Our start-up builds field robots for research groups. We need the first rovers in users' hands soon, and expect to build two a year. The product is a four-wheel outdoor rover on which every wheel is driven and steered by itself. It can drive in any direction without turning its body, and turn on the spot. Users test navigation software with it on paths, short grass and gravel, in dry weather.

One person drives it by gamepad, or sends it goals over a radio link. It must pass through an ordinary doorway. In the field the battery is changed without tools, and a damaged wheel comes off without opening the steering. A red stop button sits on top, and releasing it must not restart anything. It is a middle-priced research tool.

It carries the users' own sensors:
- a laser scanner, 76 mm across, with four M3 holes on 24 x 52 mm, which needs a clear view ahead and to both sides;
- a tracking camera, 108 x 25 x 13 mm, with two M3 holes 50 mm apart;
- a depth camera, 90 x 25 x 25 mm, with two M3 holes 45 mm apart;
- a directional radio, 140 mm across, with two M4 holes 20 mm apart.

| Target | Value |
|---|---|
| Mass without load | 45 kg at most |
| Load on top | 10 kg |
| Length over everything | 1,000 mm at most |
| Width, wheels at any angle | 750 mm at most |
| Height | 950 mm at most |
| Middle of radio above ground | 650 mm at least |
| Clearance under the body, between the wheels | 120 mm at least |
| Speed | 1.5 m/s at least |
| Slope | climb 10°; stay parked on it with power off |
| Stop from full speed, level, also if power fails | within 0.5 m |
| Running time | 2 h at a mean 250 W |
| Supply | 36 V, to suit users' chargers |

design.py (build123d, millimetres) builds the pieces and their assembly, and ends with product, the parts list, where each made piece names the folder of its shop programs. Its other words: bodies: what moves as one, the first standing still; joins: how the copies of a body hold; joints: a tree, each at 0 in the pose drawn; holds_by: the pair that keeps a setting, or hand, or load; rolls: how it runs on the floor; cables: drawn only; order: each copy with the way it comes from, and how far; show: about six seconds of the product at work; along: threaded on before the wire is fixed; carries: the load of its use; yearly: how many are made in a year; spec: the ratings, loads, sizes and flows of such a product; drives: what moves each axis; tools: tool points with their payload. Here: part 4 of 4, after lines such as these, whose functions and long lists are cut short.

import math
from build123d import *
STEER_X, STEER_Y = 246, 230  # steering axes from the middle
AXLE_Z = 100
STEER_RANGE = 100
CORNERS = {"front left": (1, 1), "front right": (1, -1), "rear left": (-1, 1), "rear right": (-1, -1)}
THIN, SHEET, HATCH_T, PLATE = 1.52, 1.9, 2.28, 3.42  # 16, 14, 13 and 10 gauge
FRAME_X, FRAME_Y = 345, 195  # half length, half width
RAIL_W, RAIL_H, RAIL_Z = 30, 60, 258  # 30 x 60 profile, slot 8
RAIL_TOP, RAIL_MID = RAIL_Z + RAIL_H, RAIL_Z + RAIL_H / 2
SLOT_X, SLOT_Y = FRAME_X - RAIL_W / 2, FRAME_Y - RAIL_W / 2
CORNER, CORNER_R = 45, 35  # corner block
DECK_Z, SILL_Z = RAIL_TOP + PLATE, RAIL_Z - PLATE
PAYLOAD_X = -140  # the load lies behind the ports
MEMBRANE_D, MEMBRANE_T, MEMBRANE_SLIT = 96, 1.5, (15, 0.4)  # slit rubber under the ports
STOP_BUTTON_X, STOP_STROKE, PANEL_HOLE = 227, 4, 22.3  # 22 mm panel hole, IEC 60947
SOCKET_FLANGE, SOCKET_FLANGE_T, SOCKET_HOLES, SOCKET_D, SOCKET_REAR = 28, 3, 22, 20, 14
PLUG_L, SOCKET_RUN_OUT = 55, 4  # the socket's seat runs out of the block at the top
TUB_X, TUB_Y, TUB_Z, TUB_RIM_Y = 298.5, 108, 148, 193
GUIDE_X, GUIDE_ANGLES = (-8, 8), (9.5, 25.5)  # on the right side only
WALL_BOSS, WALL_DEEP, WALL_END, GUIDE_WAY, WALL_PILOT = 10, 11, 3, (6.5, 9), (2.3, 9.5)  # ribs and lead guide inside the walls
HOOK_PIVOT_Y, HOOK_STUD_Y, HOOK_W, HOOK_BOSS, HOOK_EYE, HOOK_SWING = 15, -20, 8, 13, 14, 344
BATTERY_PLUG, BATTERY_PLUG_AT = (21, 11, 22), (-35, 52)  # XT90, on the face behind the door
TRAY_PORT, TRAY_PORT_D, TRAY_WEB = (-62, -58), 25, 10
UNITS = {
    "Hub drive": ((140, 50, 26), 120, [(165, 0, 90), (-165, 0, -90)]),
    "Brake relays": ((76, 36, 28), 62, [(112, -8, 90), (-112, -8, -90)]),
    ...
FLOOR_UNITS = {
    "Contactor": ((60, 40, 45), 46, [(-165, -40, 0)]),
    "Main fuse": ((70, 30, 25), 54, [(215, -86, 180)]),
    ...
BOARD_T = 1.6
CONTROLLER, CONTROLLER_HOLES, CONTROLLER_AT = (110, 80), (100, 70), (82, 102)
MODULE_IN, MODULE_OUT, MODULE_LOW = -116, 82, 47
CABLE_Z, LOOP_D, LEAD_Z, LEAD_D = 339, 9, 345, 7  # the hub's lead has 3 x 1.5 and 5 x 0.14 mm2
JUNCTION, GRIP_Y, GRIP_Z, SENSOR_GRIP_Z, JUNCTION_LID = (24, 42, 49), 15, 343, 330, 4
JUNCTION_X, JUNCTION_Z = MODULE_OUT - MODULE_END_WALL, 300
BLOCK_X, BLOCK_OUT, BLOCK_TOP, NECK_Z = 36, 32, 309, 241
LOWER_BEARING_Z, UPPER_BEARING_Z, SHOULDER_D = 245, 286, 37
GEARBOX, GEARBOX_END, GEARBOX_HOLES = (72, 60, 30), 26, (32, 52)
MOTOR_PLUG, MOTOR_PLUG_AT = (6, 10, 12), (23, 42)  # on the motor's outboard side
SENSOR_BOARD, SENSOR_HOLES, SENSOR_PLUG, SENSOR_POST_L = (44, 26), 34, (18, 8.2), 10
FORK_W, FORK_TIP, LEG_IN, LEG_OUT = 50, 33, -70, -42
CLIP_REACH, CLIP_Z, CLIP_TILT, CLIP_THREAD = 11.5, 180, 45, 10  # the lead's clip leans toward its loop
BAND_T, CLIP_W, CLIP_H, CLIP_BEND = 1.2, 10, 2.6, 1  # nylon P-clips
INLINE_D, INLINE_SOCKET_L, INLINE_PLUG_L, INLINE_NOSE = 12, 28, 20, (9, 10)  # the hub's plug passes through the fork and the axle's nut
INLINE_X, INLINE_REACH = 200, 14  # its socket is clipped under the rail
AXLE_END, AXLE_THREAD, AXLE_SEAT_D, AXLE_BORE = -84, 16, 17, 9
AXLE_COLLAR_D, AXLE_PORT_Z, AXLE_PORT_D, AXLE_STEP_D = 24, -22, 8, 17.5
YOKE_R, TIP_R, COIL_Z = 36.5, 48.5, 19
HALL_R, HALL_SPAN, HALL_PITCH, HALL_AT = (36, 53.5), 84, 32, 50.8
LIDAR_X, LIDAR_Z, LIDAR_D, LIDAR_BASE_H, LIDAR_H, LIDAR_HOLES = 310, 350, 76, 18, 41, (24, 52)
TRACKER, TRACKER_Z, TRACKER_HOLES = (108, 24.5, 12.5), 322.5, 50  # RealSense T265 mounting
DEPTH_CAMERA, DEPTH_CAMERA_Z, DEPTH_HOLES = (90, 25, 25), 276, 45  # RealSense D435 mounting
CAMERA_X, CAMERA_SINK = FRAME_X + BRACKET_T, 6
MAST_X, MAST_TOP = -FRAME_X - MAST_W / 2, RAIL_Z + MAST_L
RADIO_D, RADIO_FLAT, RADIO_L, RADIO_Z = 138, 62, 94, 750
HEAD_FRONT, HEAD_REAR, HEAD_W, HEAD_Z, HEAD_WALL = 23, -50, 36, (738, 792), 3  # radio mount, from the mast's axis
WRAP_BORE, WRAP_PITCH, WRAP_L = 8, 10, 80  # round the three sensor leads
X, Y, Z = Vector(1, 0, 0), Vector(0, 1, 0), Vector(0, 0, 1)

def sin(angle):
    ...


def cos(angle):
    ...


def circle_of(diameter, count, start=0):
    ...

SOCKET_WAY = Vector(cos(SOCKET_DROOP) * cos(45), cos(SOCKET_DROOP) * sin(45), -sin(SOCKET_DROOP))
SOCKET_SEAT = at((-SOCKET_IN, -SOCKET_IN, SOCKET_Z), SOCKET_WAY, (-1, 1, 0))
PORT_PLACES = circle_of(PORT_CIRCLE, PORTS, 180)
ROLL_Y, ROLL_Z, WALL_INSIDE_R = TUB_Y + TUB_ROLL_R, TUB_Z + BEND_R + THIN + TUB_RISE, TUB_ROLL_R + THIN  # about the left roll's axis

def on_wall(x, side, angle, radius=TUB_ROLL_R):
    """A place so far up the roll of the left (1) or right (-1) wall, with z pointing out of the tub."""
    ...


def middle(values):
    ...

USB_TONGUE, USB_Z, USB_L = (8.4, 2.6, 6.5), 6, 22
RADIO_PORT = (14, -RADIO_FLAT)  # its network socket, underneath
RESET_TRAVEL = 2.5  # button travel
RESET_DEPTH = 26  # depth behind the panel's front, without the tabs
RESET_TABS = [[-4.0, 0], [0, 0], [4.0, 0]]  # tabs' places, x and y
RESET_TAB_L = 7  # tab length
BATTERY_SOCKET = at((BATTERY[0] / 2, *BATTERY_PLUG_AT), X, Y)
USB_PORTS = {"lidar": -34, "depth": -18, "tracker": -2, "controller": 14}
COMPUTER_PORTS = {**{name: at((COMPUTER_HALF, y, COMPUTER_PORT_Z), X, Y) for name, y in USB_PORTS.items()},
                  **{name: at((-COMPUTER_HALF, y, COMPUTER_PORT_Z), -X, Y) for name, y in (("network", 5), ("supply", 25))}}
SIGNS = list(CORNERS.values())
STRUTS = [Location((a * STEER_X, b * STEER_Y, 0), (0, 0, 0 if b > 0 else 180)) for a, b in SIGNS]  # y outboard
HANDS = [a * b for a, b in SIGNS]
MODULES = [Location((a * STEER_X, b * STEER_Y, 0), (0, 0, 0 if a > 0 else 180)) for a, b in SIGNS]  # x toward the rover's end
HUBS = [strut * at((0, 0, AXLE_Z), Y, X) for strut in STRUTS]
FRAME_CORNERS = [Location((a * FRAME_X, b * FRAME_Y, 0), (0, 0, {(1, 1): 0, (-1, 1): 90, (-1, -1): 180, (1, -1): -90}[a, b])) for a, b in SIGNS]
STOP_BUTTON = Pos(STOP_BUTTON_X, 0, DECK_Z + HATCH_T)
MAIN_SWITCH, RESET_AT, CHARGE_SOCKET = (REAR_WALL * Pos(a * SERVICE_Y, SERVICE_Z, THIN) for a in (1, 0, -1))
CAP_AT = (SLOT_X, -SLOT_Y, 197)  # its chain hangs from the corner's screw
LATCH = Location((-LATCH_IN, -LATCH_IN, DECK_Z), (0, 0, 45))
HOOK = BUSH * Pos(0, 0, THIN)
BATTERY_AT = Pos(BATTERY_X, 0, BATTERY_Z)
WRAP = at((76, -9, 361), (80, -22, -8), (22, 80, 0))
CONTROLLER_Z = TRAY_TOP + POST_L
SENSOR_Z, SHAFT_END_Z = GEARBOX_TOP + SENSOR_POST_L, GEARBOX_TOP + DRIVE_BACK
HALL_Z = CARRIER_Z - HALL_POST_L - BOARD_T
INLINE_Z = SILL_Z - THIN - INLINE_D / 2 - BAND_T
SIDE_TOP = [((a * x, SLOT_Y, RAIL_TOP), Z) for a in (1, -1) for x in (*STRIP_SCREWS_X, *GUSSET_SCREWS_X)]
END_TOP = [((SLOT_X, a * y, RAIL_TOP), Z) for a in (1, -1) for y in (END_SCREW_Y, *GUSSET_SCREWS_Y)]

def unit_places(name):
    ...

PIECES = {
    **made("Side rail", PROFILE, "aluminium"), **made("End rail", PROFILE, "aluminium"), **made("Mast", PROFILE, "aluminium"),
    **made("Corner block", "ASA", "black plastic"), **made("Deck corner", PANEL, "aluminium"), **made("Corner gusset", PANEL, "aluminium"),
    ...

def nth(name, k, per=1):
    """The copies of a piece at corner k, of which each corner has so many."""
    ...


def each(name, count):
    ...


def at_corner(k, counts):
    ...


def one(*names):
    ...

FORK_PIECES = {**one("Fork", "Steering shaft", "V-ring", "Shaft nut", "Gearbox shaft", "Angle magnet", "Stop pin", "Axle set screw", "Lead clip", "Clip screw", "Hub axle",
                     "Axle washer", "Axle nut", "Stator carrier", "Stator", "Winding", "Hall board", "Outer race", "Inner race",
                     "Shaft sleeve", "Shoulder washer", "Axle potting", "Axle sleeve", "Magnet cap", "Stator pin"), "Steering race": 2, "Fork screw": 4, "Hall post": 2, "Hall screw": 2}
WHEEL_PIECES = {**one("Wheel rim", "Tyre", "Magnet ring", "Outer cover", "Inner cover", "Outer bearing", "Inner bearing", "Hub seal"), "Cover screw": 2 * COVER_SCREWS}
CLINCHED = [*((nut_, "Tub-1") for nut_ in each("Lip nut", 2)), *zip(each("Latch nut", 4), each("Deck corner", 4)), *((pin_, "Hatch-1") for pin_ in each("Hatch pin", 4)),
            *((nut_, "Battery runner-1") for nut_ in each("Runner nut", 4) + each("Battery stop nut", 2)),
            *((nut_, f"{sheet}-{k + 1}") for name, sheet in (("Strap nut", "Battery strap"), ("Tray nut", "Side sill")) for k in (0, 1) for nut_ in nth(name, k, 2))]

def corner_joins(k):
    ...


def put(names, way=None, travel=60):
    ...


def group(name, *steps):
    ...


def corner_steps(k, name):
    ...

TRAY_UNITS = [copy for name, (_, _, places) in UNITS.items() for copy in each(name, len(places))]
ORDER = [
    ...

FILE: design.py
    *(step for k in range(4) for step in (group(f"deck corner {k + 1}", put(nth("Deck corner", k)), put(nth("Latch nut", k), -Z)), put(f"@deck corner {k + 1}", Z))),
    put(each("Deck strip A", 2) + each("Deck end", 2), Z), put(each("Deck strip B", 2), Z), put(each("Deck screw", 2 * len(SIDE_TOP + END_TOP)), Z),
    group("tray", put("Electronics tray-1"), put("Grommet-1", Z), put(TRAY_UNITS + each("Controller post", 4), Z),
          put(each("Unit screw", 2 * len(TRAY_UNITS)) + each("Post nut", 4), -Z), put("Controller board-1", Z), put(each("Controller screw", 4), Z),
          {"put": each("Computer plug", len(USB_PORTS)), "path": [list(X * 13), list(Z * 50)]}),
    put("@tray", Z, 100), put(each("Tray screw", 4), Z, 80),
    *(step for k, name in enumerate(CORNERS) for step in corner_steps(k, name)),
    # The pack is changed without tools: hook, door, plug, thumb screw and front stop, then it is drawn out by its loop
    put("Battery-1", X, 400), {"put": ["@front stop"], "path": [list(X * 120)]},
    {"put": ["Thumb screw-1"], "path": [list(Z * 10), list(X * 90)]}, put("Battery plug-1", X, 90),
    group("door", put("Battery door-1"), put("Hook bush-1", -X, 20)),
    {"put": ["@door"], "turn": {"at": [TUB_X + THIN, 0, SILL_Z], "axis": [0, -1, 0], "angle": 9}, "path": [list(-Z * 10), list(X * 90)]},
    {"put": ["Door hook-1"], "turn": {"at": list(HOOK.position), "axis": [-1, 0, 0], "angle": 40}, "path": [list(X * 30)]},
    put("Hook spring-1", X), put("Hook washer-1", X), put("Hook screw-1", X),
    group("cameras", put("Camera bracket-1"), put(["Tracking camera-1", "Tracking glass-1"], X), put(["Depth camera-1", "Depth glass-1"], X), put(each("Camera screw", 4), -X)),
    put("@cameras", X), put(each("Bracket screw", 2), X), put(["Tracking plug-1", "Depth plug-1"], -Y, 20),
    group("lidar", put("Lidar stand-1"), put("Stand insert-1", X), put(["Lidar base-1", "Lidar head-1"], Z), put(each("Lidar screw", 4), -Z)),
    put("@lidar", Z), put("Stand screw-1", X),
    group("hatch", put("Hatch-1"), put(each("Hatch pin", 4), Z, 20), put("Port membrane-1", -Z), put(["Stop button-1", "Stop head-1"], Z), put("Panel nut-1", -Z)),
    put("@hatch", Z, 120), *(put(each(name, 4), Z) for name in ("Hatch latch", "Latch washer", "Latch cap washer", "Latch screw")),
    group("mast", put("Mast-1"), put("Radio mount-1", Z), put("Mount screw-1", Z), put("Radio-1", X), put(each("Radio screw", 2), -X, 90)),
    put("@mast", -X), put(each("Mast screw", 2), -X), put("Dust cap-1", X), {"put": ["Spiral wrap-1"], "in_place": "wound"},
]


# ---------------------------------------------------------------- wiring
# 36 V, 60 A, in 10 mm2: battery, main fuse, main switch, contactor. All eight motors at peak take 47 A, or 57 A from a pack at 30 V.
#   The charge socket joins behind the main fuse through its own 5 A fuse.
# 36 V switched, 60 A: contactor, fuse block's motor bus, two hub drives (30 A fuses; 20 A in a motor's phases) and the 24 V converter (15 A fuse).
# 24 V, 15 A: two steering drives (1.5 A a motor, 3.5 A at peak torque).
# 36 V live, 5 A: the live fuse, on a 10 mm2 link from the contactor's input, feeds the 12 V converter and the controller's precharge.
# 12 V, 6 A, through the fuse block's second bus: computer, controller board with all coils, network injector (24 V up the blue lead to the radio).
# 5 V, 1 A, from the controller's regulator: the angle boards; its microcontroller makes its own 3.3 V. The hub drives feed the Hall boards; the computer's USB feeds lidar and cameras.
# Each grey loop carries a hub motor's three phases and five Hall leads, a steering motor's pair and the angle board's three leads.
# Stop circuit: a relay on the controller holds itself in through the stop button and a watchdog timer, and only the reset button pulls it in again.
#   It feeds the brake relays. At rest, as with no power at all, they part each hub motor from its drive and short its phases:
#   3.6 N m for each rad/s of the four, which stops 45 kg from 2 m/s in 0.3 m and lets it creep at 0.2 m/s on 10 degrees.
#   The contactor drops 1.5 s later (stop category 1, IEC 60204-1), by a timer of its own, and leaves no path to the drives.
#   In that time, and whenever the rover stands, the wheels are turned to point at its middle: the worms hold them there, and it cannot roll.
def cable(diameter, finish, *points, body="frame", place=Pos(), sides=(1, 1)):
    """Points are (x, y, z), with a direction after them where it matters; a name changes the body."""
    through = []
    for p in points:
        if isinstance(p, str):
            body = p
            continue
        spot, way = (Vector(v[0] * sides[0], v[1] * sides[1], v[2]) if v else None for v in (p[:3], p[3:]))
        here = (place * Pos(spot)).position
        through.append([body, [round(v, 2) for v in here]] + ([[round(v, 3) for v in (place * Pos(spot + way)).position - here]] if way else []))
    return {"d": diameter, "finish": finish, "through": through}


def terminal(name, k, count, copy=0):
    """Terminal k of so many on a unit, as a point in the frame."""
    (length, width, height), _, _ = {**UNITS, **FLOOR_UNITS}[name]
    return tuple((unit_places(name)[copy] * Pos((k - (count - 1) / 2) * (length - 12) / count, width / 2 - 4, height)).position)


def jumper(diameter, finish, start, end, top=RAIL_TOP - 6):
    """A lead that rises from one terminal and drops into another."""
    a, b = Vector(start), Vector(end)
    run = Vector(b.X - a.X, b.Y - a.Y).normalized()
    bend = min(4 * diameter, Vector(b.X - a.X, b.Y - a.Y).length / 2 - 0.5)
    crown = [(*tuple(p + run * side * bend)[:2], top, *run) for p, side in ((a, 1), (b, -1))]
    return cable(diameter, finish, (*a, 0, 0, 1), *crown, (*b, 0, 0, -1))


RUBBER, LOOP, BLUE, RED = "black rubber", "#8d9596 plastic", "#1f7fe0 plastic", "red plastic"
PLUG_END = (Pos(FRAME_X - STEER_X, FRAME_Y - STEER_Y) * SOCKET_SEAT * Pos(0, 0, PLUG_L - 8)).position
SOCKET_BACK = (Pos(FRAME_X, FRAME_Y) * SOCKET_SEAT * Pos(0, 0, -SOCKET_REAR)).position
JUNCTION_FACE = JUNCTION_X - JUNCTION[0]
# Each hub lead's bight hangs between two fixed points, the module's grommet and the socket under the rail.
# Only the 235 mm from the plug to the fork's clip move with the steering: they roll as a U, on a radius of 25 or more, and stay 10 mm off the tyre at full lock.
HANG = {1: [(-165, -14, 316), (-197, -25, 255), (-175, -38, 196), (-120, -56, 176, 1, -0.2, 0)], -1: [(-141, -8, 316, 0, -0.15, -1), (-141, -20, 255), (-141, -32, 208, 0, -0.3, -1), (-114, -51, 178, 1, -0.6, 0)]}
SERVICE_LOOP = [(68, -64, 246, 1, 0, 0), (97, -71, 217, 0, -0.25, -1), (68, -77, 188, -1, 0, 0)]
AXLE_LEAD = [(-17, -87, 151, -0.55, -0.7, -0.45), (-25, -110, 133, 0.15, -0.6, -0.8), (-10, -112, 108, 0.6, 0.5, -0.6)]
HEADER_Z = CONTROLLER_Z + BOARD_T + 7
# Headers on the controller board, from its middle
HEADERS = {**{f"angle {k + 1}": (48, 19.5 - 13 * k) for k in range(4)}, "serial 2": (-50, -4), "serial 1": (-50, -18),
           **{name: (x, -34) for name, x in {"supply": -41, "stop": -32, "reset": -23, "coil": -13, "brake 2": -4, "brake 1": 4, "precharge": 14.5, "can 2": 27, "can 1": 38.5}.items()}}
USB_SOCKET, PIN_PITCH = (-CONTROLLER[0] / 2, 18), 2.5


def header(name):
    return (CONTROLLER_AT[0] + HEADERS[name][0], CONTROLLER_AT[1] + HEADERS[name][1], HEADER_Z)


def corner_cables(k, name):
    a, b = SIGNS[k]
    fork, module, hub = f"{name} fork", dict(place=STRUTS[k], sides=(HANDS[k], 1)), dict(place=HUBS[k], body=f"{name} fork")
    drive, lead_y, first = int(a < 0), LEG_IN - LEAD_D / 2 - BAND_T, a != b
    mouth, under, plug_z = INLINE_X + INLINE_SOCKET_L / 2 - 2 - STEER_X, SLOT_Y - INLINE_REACH - STEER_Y, BLOCK_TOP + GEARBOX[2] / 2
    tail, plug_x = mouth - INLINE_SOCKET_L, GEARBOX_END - GEARBOX[0] - MOTOR_PLUG_AT[1] + MOTOR_PLUG[2]
    in_clip, down_clip = Vector(CLIP_REACH * cos(CLIP_TILT), lead_y, CLIP_Z - CLIP_REACH * sin(CLIP_TILT)), Vector(-sin(CLIP_TILT), 0, -cos(CLIP_TILT))
    clipped = [(*(in_clip + down_clip * side * CLIP_W / 2), *down_clip) for side in (-1, 1)]

    def inward(diameter, end, top, shift):
        way = (SOCKET_WAY.X * -a, SOCKET_WAY.Y * -b, -SOCKET_WAY.Z)
        start = (a * (SOCKET_BACK.X + shift), b * (SOCKET_BACK.Y - shift), SOCKET_BACK.Z + (top - 308) * 0.6)
        gate = Vector(a * (FRAME_X - CORNER - 6 + shift), b * (FRAME_Y - CORNER - 6 - shift), top)
        run = Vector(end[0] - gate.X, end[1] - gate.Y).normalized()
        return cable(diameter, RUBBER, (*start, *way), (*gate, -a, -b, 0), (end[0] - run.X * 4 * diameter, end[1] - run.Y * 4 * diameter, top, *run), (*end, 0, 0, -1))

    return [
        cable(LOOP_D, LOOP, (JUNCTION_X - 8, 0, CABLE_Z, 1, 0, 0), (MODULE_OUT + 4, 0, CABLE_Z, 1, 0, 0), (135, 14, 346), (176, 42, 328), (188, 52, 288), (165, 30, 250),
              (*(PLUG_END + SOCKET_WAY * 16), *-SOCKET_WAY), (*PLUG_END, *-SOCKET_WAY), **module),
        cable(LEAD_D, RUBBER, (JUNCTION_FACE, -GRIP_Y, GRIP_Z, -1, 0, 0), (22, -18.5, 344, -1, 0, 0), (-35, -18.5, 344, -1, 0, 0), (-72, -11, 347), (-97, -2, 347),
              (MODULE_IN + 6, 0, LEAD_Z, -1, 0, 0), (MODULE_IN, 0, LEAD_Z, -1, 0, 0), *HANG[a], (tail - 25, under + 2, 208, 0, -0.1, 1), (tail - 24, under, INLINE_Z - 24, 0, 0, 1),
              (tail, under, INLINE_Z, 1, 0, 0), **module),  # junction box to hub socket
        cable(LEAD_D, RUBBER, (mouth + INLINE_PLUG_L, under, INLINE_Z, 1, 0, 0), *SERVICE_LOOP[:2], fork, *SERVICE_LOOP[2:], *clipped, *AXLE_LEAD,
              (0, AXLE_END - 2, AXLE_Z, 0, 1, 0), (0, AXLE_PORT_Z - 8, AXLE_Z, 0, 1, 0), **module),  # hub plug to axle
        cable(2.3, RED, (-2, 1.3, AXLE_PORT_Z - 8, 0, 0, 1), (6, 1.3, AXLE_PORT_Z, 1, 0, 0), (15, 1.3, AXLE_PORT_Z, 1, 0, 0), (YOKE_R - 2.5, 0, 2.5 - COIL_Z, 1, 0, 0), **hub),  # phases
        cable(1.5, RUBBER, (-1, -1.5, AXLE_PORT_Z - 8, 0, 0, 1), (6, -1.5, AXLE_PORT_Z - 0.5, 1, 0, 0), (22, 0, -24, 1, 0, 0), (HALL_R[0] + 2, 0, HALL_Z - 1.5, 1, 0, 0), **hub),  # Hall leads
        cable(3, RED, (JUNCTION_FACE, GRIP_Y, GRIP_Z, -1, 0, 0), (20, 19, 342, -1, 0, 0), (-42, 20, 341.5, -1, 0, 0), (plug_x, MOTOR_PLUG_AT[0], plug_z, -1, 0, 0), **module),  # steering motor
        cable(2, RUBBER, (JUNCTION_FACE, 0, SENSOR_GRIP_Z, -1, 0, 0), (SENSOR_PLUG[0] + 3, -SENSOR_PLUG[1], SENSOR_Z - 1.5, -1, 0, 0), place=MODULES[k]),  # angle board
        inward(5, terminal("Brake relays", 0 if first else 5, 6, drive), 307, -1.5),
        jumper(5, RUBBER, terminal("Brake relays", 1 if first else 4, 6, drive), terminal("Hub drive", 1 if first else 8, 10, drive), 307),
        inward(3, terminal("Hub drive", 0 if first else 9, 10, drive), 307, 2.5),  # Hall leads
        inward(3, terminal("Steering drive", 5 if b > 0 else 0, 6, drive), 312, 2),
        inward(2.5, header(f"angle {k + 1}"), 312, -2),
    ]


HATCH_TOP = DECK_Z + HATCH_T
PORT_X, PORT_Y = TRAY_PORT
SWITCH_BACK, CHARGE_BACK = ((place * Pos(0, 0, -depth)).position for place, depth in ((MAIN_SWITCH, 40), (CHARGE_SOCKET, 20)))
CONTROLLER_USB = Vector(CONTROLLER_AT[0] + USB_SOCKET[0], CONTROLLER_AT[1] + USB_SOCKET[1], CONTROLLER_Z + BOARD_T + 5.5)


def port(k):
    """The middle of port k's hole in the membrane."""
    return (*PORT_PLACES[k], DECK_Z - MEMBRANE_T / 2)


def battery(pole):
    """A lead leaves the battery's plug: 1 is plus, -1 minus."""
    return along(BATTERY_AT * BATTERY_SOCKET * Pos(-pole * 5.5, 0, BATTERY_PLUG[2]))


def guided(pole):
    """That lead's run through the guide on the right wall, toward the rear."""
    angle = middle(GUIDE_ANGLES) - pole * GUIDE_WAY[1] / 4
    return [(*on_wall(x, -1, angle, WALL_INSIDE_R + GUIDE_WAY[0] / 2).position, -1, 0, 0) for x in (2 * GUIDE_X[1], 2 * GUIDE_X[0])]


def along(place, way=1):
    return (*place.position, *place.z_axis.direction * way)


def computer(name, way=1):
    """A lead leaves this socket or its plug, or with -1 enters it."""
    return along(unit_places("Computer")[0] * COMPUTER_PORTS[name] * Pos(0, 0, USB_L if name in USB_PORTS else -2), way)


def wrapped(k):
    """Lead k's run through the spiral wrap."""
    return [along(WRAP * Pos(*circle_of(0.6 * WRAP_BORE, 3, 30)[k], z)) for z in (0, WRAP_L / 2, WRAP_L + 6)]


def rising(start):
    return (*start, 0, 0, 1)


def falling(end):
    return (*end, 0, 0, -1)


def from_below(diameter, finish, start, dx, dy, end, top=310):
    """A lead from the tub's floor, up through the tray's grommet."""
    x, y, bend, end = PORT_X + dx, PORT_Y + dy, 4 * diameter, tuple(end)
    run = Vector(end[0] - x, end[1] - y).normalized()
    crown = [(px + side * run.X * bend, py + side * run.Y * bend, top, *run) for px, py, side in ((x, y, 1), (end[0], end[1], -1))]
    return cable(diameter, finish, *start, rising((x, y, RAIL_Z - 6)), rising((x, y, top - bend)), *crown, falling(end))


CABLES = [
    *(c for k, name in enumerate(CORNERS) for c in corner_cables(k, name)),
    cable(5, BLUE, (MAST_X + HEAD_FRONT + RADIO_PORT[0], 0, RADIO_Z + RADIO_PORT[1] + 8, 0, 0, -1), (MAST_X + HEAD_FRONT + RADIO_PORT[0], 0, 660, 0, 0, -1),
          (-306, 0, 600), (-270, 0, 555), (-179, 0, 523), (-84, 4, 486), (-12, 10, 432), (34, 16, 385), (*port(3), -0.3, 0, -1), (6, 12, 294, -1, -0.2, -0.3),
          (-30, 7, 298), (-62, 7, 304, -1, 0, 0), falling(terminal("Network injector", 1, 2))),  # it dips before it reaches the injector
    cable(4, BLUE, computer("tracker"), (18, 68, 276, 0, -1, 0), (6, 45, 284), (*port(4), 0, -0.2, 1), (25, 9, 349), *wrapped(2), (230, -57, 338),
          (300, -92, 332), (345, -108, 327), (CAMERA_X + USB_Z, -TRACKER[0] / 2 - USB_L, TRACKER_Z, 0, 1, 0)),
    cable(4, RUBBER, computer("depth"), (13, 54, 271, 0, -1, 0), (16, 8, 274), (*port(2), 0.3, -0.2, 1), (45, -14, 349), *wrapped(1), (230, -54, 345),
          (310, -80, 341), (350, -94, 329), (360, -98, 298), (CAMERA_X + USB_Z, -DEPTH_CAMERA[0] / 2 - USB_L, DEPTH_CAMERA_Z, 0, 1, 0)),
    cable(3, RUBBER, computer("lidar"), (8, 43, 271, 0, -1, 0), (-2, -8, 274), (*port(1), 0.3, 0, 1), (20, -16, 352), *wrapped(0),
          (225, -22, 354), (LIDAR_X - LIDAR_D / 2, 0, LIDAR_Z + 7, 1, 0, 0)),
    cable(2, "stainless steel", (CAP_AT[0], CAP_AT[1], SILL_Z - 3.4, 0, 0, -1), (CAP_AT[0], CAP_AT[1], CAP_AT[2] + 5, 0, 0, -1)),  # bead chain
    # The pack's leads turn behind the door, with slack to lay the plug aside
    cable(6, RED, battery(1), (280, -64, 225, 0, -1, 0), (257, -90, 218, -1, -0.2, -0.1), (226, -96, 212, -1, 0, -0.4), falling(terminal("Main fuse", 1, 2))),
    cable(6, RED, rising(terminal("Main fuse", 0, 2)), (206, -88, 198, -1, 0.1, 0), (120, -96, 194), *guided(1), (-120, -96, 196), (-205, -62, 205), (*(SWITCH_BACK - Y * 4), -1, 0, 0)),
    cable(6, RED, (*(SWITCH_BACK + Y * 4), 1, 0, 0), (-206, -29, 217, 1, 0.2, 0), falling(terminal("Contactor", 0, 4))),
    jumper(6, RED, terminal("Contactor", 0, 4), terminal("Live fuse", 0, 2), 215),
    jumper(3, RED, terminal("Live fuse", 1, 2), terminal("Converter 12 V", 3, 4), 186),
    cable(3, RED, (*(CHARGE_BACK + Y * 3), 1, 0, 0), (-252, 64, 196), falling(terminal("Charge fuse", 0, 2))),
    cable(3, RED, rising(terminal("Charge fuse", 1, 2)), (-221, 55, 188, -0.1, -1, 0.2), (-236, -25, 199, -0.2, -1, 0), (*(SWITCH_BACK - Y * 4), -1, 0, 0)),
    cable(3, RUBBER, (*(CHARGE_BACK - Y * 3), 1, 0, 0), (-190, 36, 198), (-128, 24, 190, 1, -0.1, 0), falling(terminal("Converter 12 V", 2, 4))),
    from_below(6, RED, [rising(terminal("Contactor", 1, 4)), (-148, -33, 220, 1, -0.4, 0.1), (-90, -55, 227, 1, -0.2, 0.1)], -4.5, -3.5, terminal("Fuse block", 7, 8)),  # motor bus
    from_below(6, RUBBER, [battery(-1), (288, -62, 230, 0, -1, 0), (257, -98, 230, -1, -0.2, 0), (150, -103, 208), *guided(-1), (-46, -92, 206)], 2.5, -5, terminal("Fuse block", 4, 8)),  # negative
    from_below(3, RUBBER, [rising(terminal("Converter 12 V", 2, 4)), (-92, -22, 212)], -5.5, 2.5, terminal("Fuse block", 3, 8), 303),  # the floor's negative
    from_below(4, RED, [rising(terminal("Converter 12 V", 0, 4)), (-72, -18, 210)], 0, 1.5, terminal("Fuse block", 0, 8), 306),  # 12 V
    from_below(2.5, RUBBER, [rising(terminal("Contactor", 3, 4)), (-110, -38, 222)], -2.5, 6, header("coil"), 315),
    *(from_below(1.5, finish, [along(RESET_AT * Pos(*tab, -RESET_DEPTH - RESET_TAB_L), -1), (-190, 2 * k - 7, 228), (-100, 2 * k - 35, 232)], 1 + 2 * k, 6.5,
                 Vector(header("reset")) + X * (k - 0.5) * PIN_PITCH, 315)
      for k, (finish, tab) in enumerate(zip((RED, RUBBER), RESET_TABS[::2]))),
    from_below(2.5, RED, [rising(terminal("Live fuse", 1, 2)), (-110, -20, 215)], 6, 1.5, header("precharge"), 313),
    jumper(2.5, RED, header("precharge"), terminal("Fuse block", 7, 8), 302),

    cable(3, RUBBER, (STOP_BUTTON_X, 0, HATCH_TOP - 36, 0, 0, -1), (STOP_BUTTON_X, 13, HATCH_TOP - 49, 0, 1, 0), (STOP_BUTTON_X, 26, HATCH_TOP - 36, 0, 0, 1),
          (STOP_BUTTON_X - 20, 28, 302, -1, 0.1, 0), (header("stop")[0] + 16, header("stop")[1] - 6, 300, -1, 0.3, 0), (*header("stop"), 0, 0, -1)),
    *(jumper(5, RED, terminal("Fuse block", 5, 8), terminal("Hub drive", 4, 10, n)) for n in (0, 1)),
    *(jumper(5, RUBBER, terminal("Fuse block", 3, 8), terminal("Hub drive", 5, 10, n), 306) for n in (0, 1)),
    jumper(4, RUBBER, terminal("Fuse block", 4, 8), terminal("Converter 24 V", 2, 4)), jumper(4, RED, terminal("Fuse block", 6, 8), terminal("Converter 24 V", 3, 4)),
    jumper(4, RED, terminal("Converter 24 V", 1, 4), terminal("Steering drive", 2, 6)), jumper(4, RED, terminal("Converter 24 V", 0, 4), terminal("Steering drive", 3, 6, 1)),
    jumper(3, RED, terminal("Fuse block", 1, 8), header("supply")), jumper(3, RED, terminal("Fuse block", 2, 8), terminal("Network injector", 0, 2)),
    cable(3, RED, rising(terminal("Fuse block", 1, 8)), (70, 20, 301, -1, 0.45, 0), (-135, 110, 301, -1, 0.2, 0), (-154, 114, 287, 0, 0, -1), computer("supply", -1)),
    cable(3, BLUE, rising(terminal("Network injector", 0, 2)), (-88, -7, 299, -0.5, 1, 0), (-140, 84, 301), (-154, 94, 286, 0, 0, -1), computer("network", -1)),
    cable(3, RUBBER, computer("controller"), (9, 105, 286, 0, 0.1, 1), (-4, 111, 299, -1, 0.3, 0), (-16, 119, 285, 0, 0.1, -1), (*(CONTROLLER_USB - X * (USB_L + 8)), 1, 0, 0),
          (*(CONTROLLER_USB - X * USB_L), 1, 0, 0)),
    cable(7, RUBBER, (*(CONTROLLER_USB - X * USB_L), 1, 0, 0), (*CONTROLLER_USB, 1, 0, 0)),  # that lead's plug
    *(jumper(2.5, RUBBER, header(f"brake {n + 1}"), terminal("Brake relays", 3 - n, 6, n), 303) for n in (0, 1)),
    *(jumper(2.5, RUBBER, header(f"can {n + 1}"), terminal("Hub drive", 6, 10, n)) for n in (0, 1)),
    *(jumper(2.5, RUBBER, header(f"serial {n + 1}"), terminal("Steering drive", 1, 6, n)) for n in (0, 1)),
]

SPOT_TURN = round(math.degrees(math.atan2(STEER_X, STEER_Y)))


def steer(front_left):
    """All four wheels at this angle, mirrored from side to side and from end to end."""
    return {f"{name} steer": front_left * a * b for name, (a, b) in CORNERS.items()}


product = {
    "name": "Rover",
    "yearly": 2,
    "pieces": PIECES,
    "bodies": {"frame": ["Side rail-1"], "lidar": ["Lidar head-1"], "knob": ["Switch knob-1"], "mushroom": ["Stop head-1"], "reset": ["Reset cap-1"], "hook": ["Door hook-1"],
               **{f"{name} latch": nth("Hatch latch", k) for k, name in enumerate(CORNERS)},
               **{f"{name} fork": at_corner(k, FORK_PIECES) for k, name in enumerate(CORNERS)},
               **{f"{name} wheel": at_corner(k, WHEEL_PIECES) for k, name in enumerate(CORNERS)}},
    "joins": [*(join for k in range(4) for join in corner_joins(k)), ["Stand insert-1", "Lidar stand-1", "press"],
              ["Tracking plug-1", "Tracking camera-1", "press"], ["Depth plug-1", "Depth camera-1", "press"], ["Battery plug-1", "Battery-1", "press"],
              ["Port membrane-1", "Hatch-1", "glue"], *([f"Battery pad-{n}", f"Battery strap-{n}", "glue"] for n in (1, 2)),
              *([f"Battery buffer-{n}", f"Battery stop-{n}", "glue"] for n in (1, 2)), *([plug, "Computer-1", "press"] for plug in each("Computer plug", len(USB_PORTS))),
              *([nut_, sheet, "press"] for nut_, sheet in CLINCHED)],
    "joints": [
        *({"name": f"{name} steer", "type": "hinge", "on": "frame", "moves": f"{name} fork", "at": [a * STEER_X, b * STEER_Y, UPPER_BEARING_Z], "axis": [0, 0, 1],
           "range": [-STEER_RANGE, STEER_RANGE]} for name, (a, b) in CORNERS.items()),
        *({"name": f"{name} drive", "type": "hinge", "on": f"{name} fork", "moves": f"{name} wheel", "at": [a * STEER_X, b * STEER_Y, AXLE_Z], "axis": [0, 1, 0]}
          for name, (a, b) in CORNERS.items()),
        {"name": "scan", "type": "hinge", "on": "frame", "moves": "lidar", "at": [LIDAR_X, 0, LIDAR_Z], "axis": [0, 0, 1]},
        {"name": "main switch", "type": "hinge", "on": "frame", "moves": "knob", "at": list(MAIN_SWITCH.position), "axis": [1, 0, 0], "range": [0, 90],
         "holds_by": ["Main switch-1", "Switch knob-1"]},
        {"name": "stop", "type": "slide", "on": "frame", "moves": "mushroom", "at": list(STOP_BUTTON.position), "axis": [0, 0, -1], "range": [0, STOP_STROKE],
         "holds_by": ["Stop button-1", "Stop head-1"]},
        {"name": "reset", "type": "slide", "on": "frame", "moves": "reset", "at": list(RESET_AT.position), "axis": [1, 0, 0], "range": [0, RESET_TRAVEL],
         "holds_by": ["Reset button-1", "Reset cap-1"]},
        *({"name": f"{name} latch", "type": "hinge", "on": "frame", "moves": f"{name} latch", "at": list((FRAME_CORNERS[k] * LATCH).position), "axis": [0, 0, 1],
           "holds_by": at_corner(k, one("Latch washer", "Hatch latch"))} for k, name in enumerate(CORNERS)),
        {"name": "hook", "type": "hinge", "on": "frame", "moves": "hook", "at": list(HOOK.position), "axis": [-1, 0, 0], "holds_by": ["Hook spring-1", "Door hook-1"],
         "range": [0, HOOK_SWING]},
    ],
    "drives": [
        *({"joint": f"{name} steer", "by": at_corner(k, one("Gearbox", "Gearbox shaft")), "rated": 5, "peak": 10, "speed": 180, "brake": False} for k, name in enumerate(CORNERS)),
        *({"joint": f"{name} drive", "by": at_corner(k, one("Stator", "Magnet ring")), "rated": 5, "peak": 12, "speed": 1140, "brake": False} for k, name in enumerate(CORNERS)),
        {"joint": "scan", "by": ["Lidar base-1", "Lidar head-1"], "rated": 0.005, "peak": 0.01, "speed": 3600, "brake": False},
    ],
    "rolls": {"along": [1, 0, 0], "wheels": [[f"{name} drive", f"Tyre-{k + 1}"] for k, name in enumerate(CORNERS)]},
    "tools": [{"on": "Hatch-1", "at": [PAYLOAD_X, 0, HATCH_TOP], "payload_kg": 10}],
    "carries": [{"on": ["Hatch-1"], "newtons": 100}],
    "cables": CABLES,
    "order": ORDER,
    "show": [
        {"move": {"roll": 700, "scan": 1080}, "seconds": 1.4},
        {"move": {**steer(-SPOT_TURN), "scan": 1440}, "seconds": 0.8},  # set to turn on the spot
        {"move": {**steer(-90), "scan": 1800}, "seconds": 0.6},  # set to move sideways
        {"move": {**{f"{name} steer": 40 for name in CORNERS}, "scan": 2520}, "seconds": 1},  # set to crab
        {"move": {**steer(0), "scan": 2880}, "seconds": 0.6},
        {"move": {"roll": 0, "scan": 3960}, "seconds": 1.4},
        {"move": {**steer(90 - SPOT_TURN), "scan": 4320}, "seconds": 0.5},  # parked: every wheel points at the middle
    ],
    "spec": {"grams": 36000, "volts": 36, "watts": 250, "run_hours": 2,
             "loads": [{"joint": "front left steer", "newton_metres": 10}, {"joint": "front left drive", "newton_metres": 12}]},
}
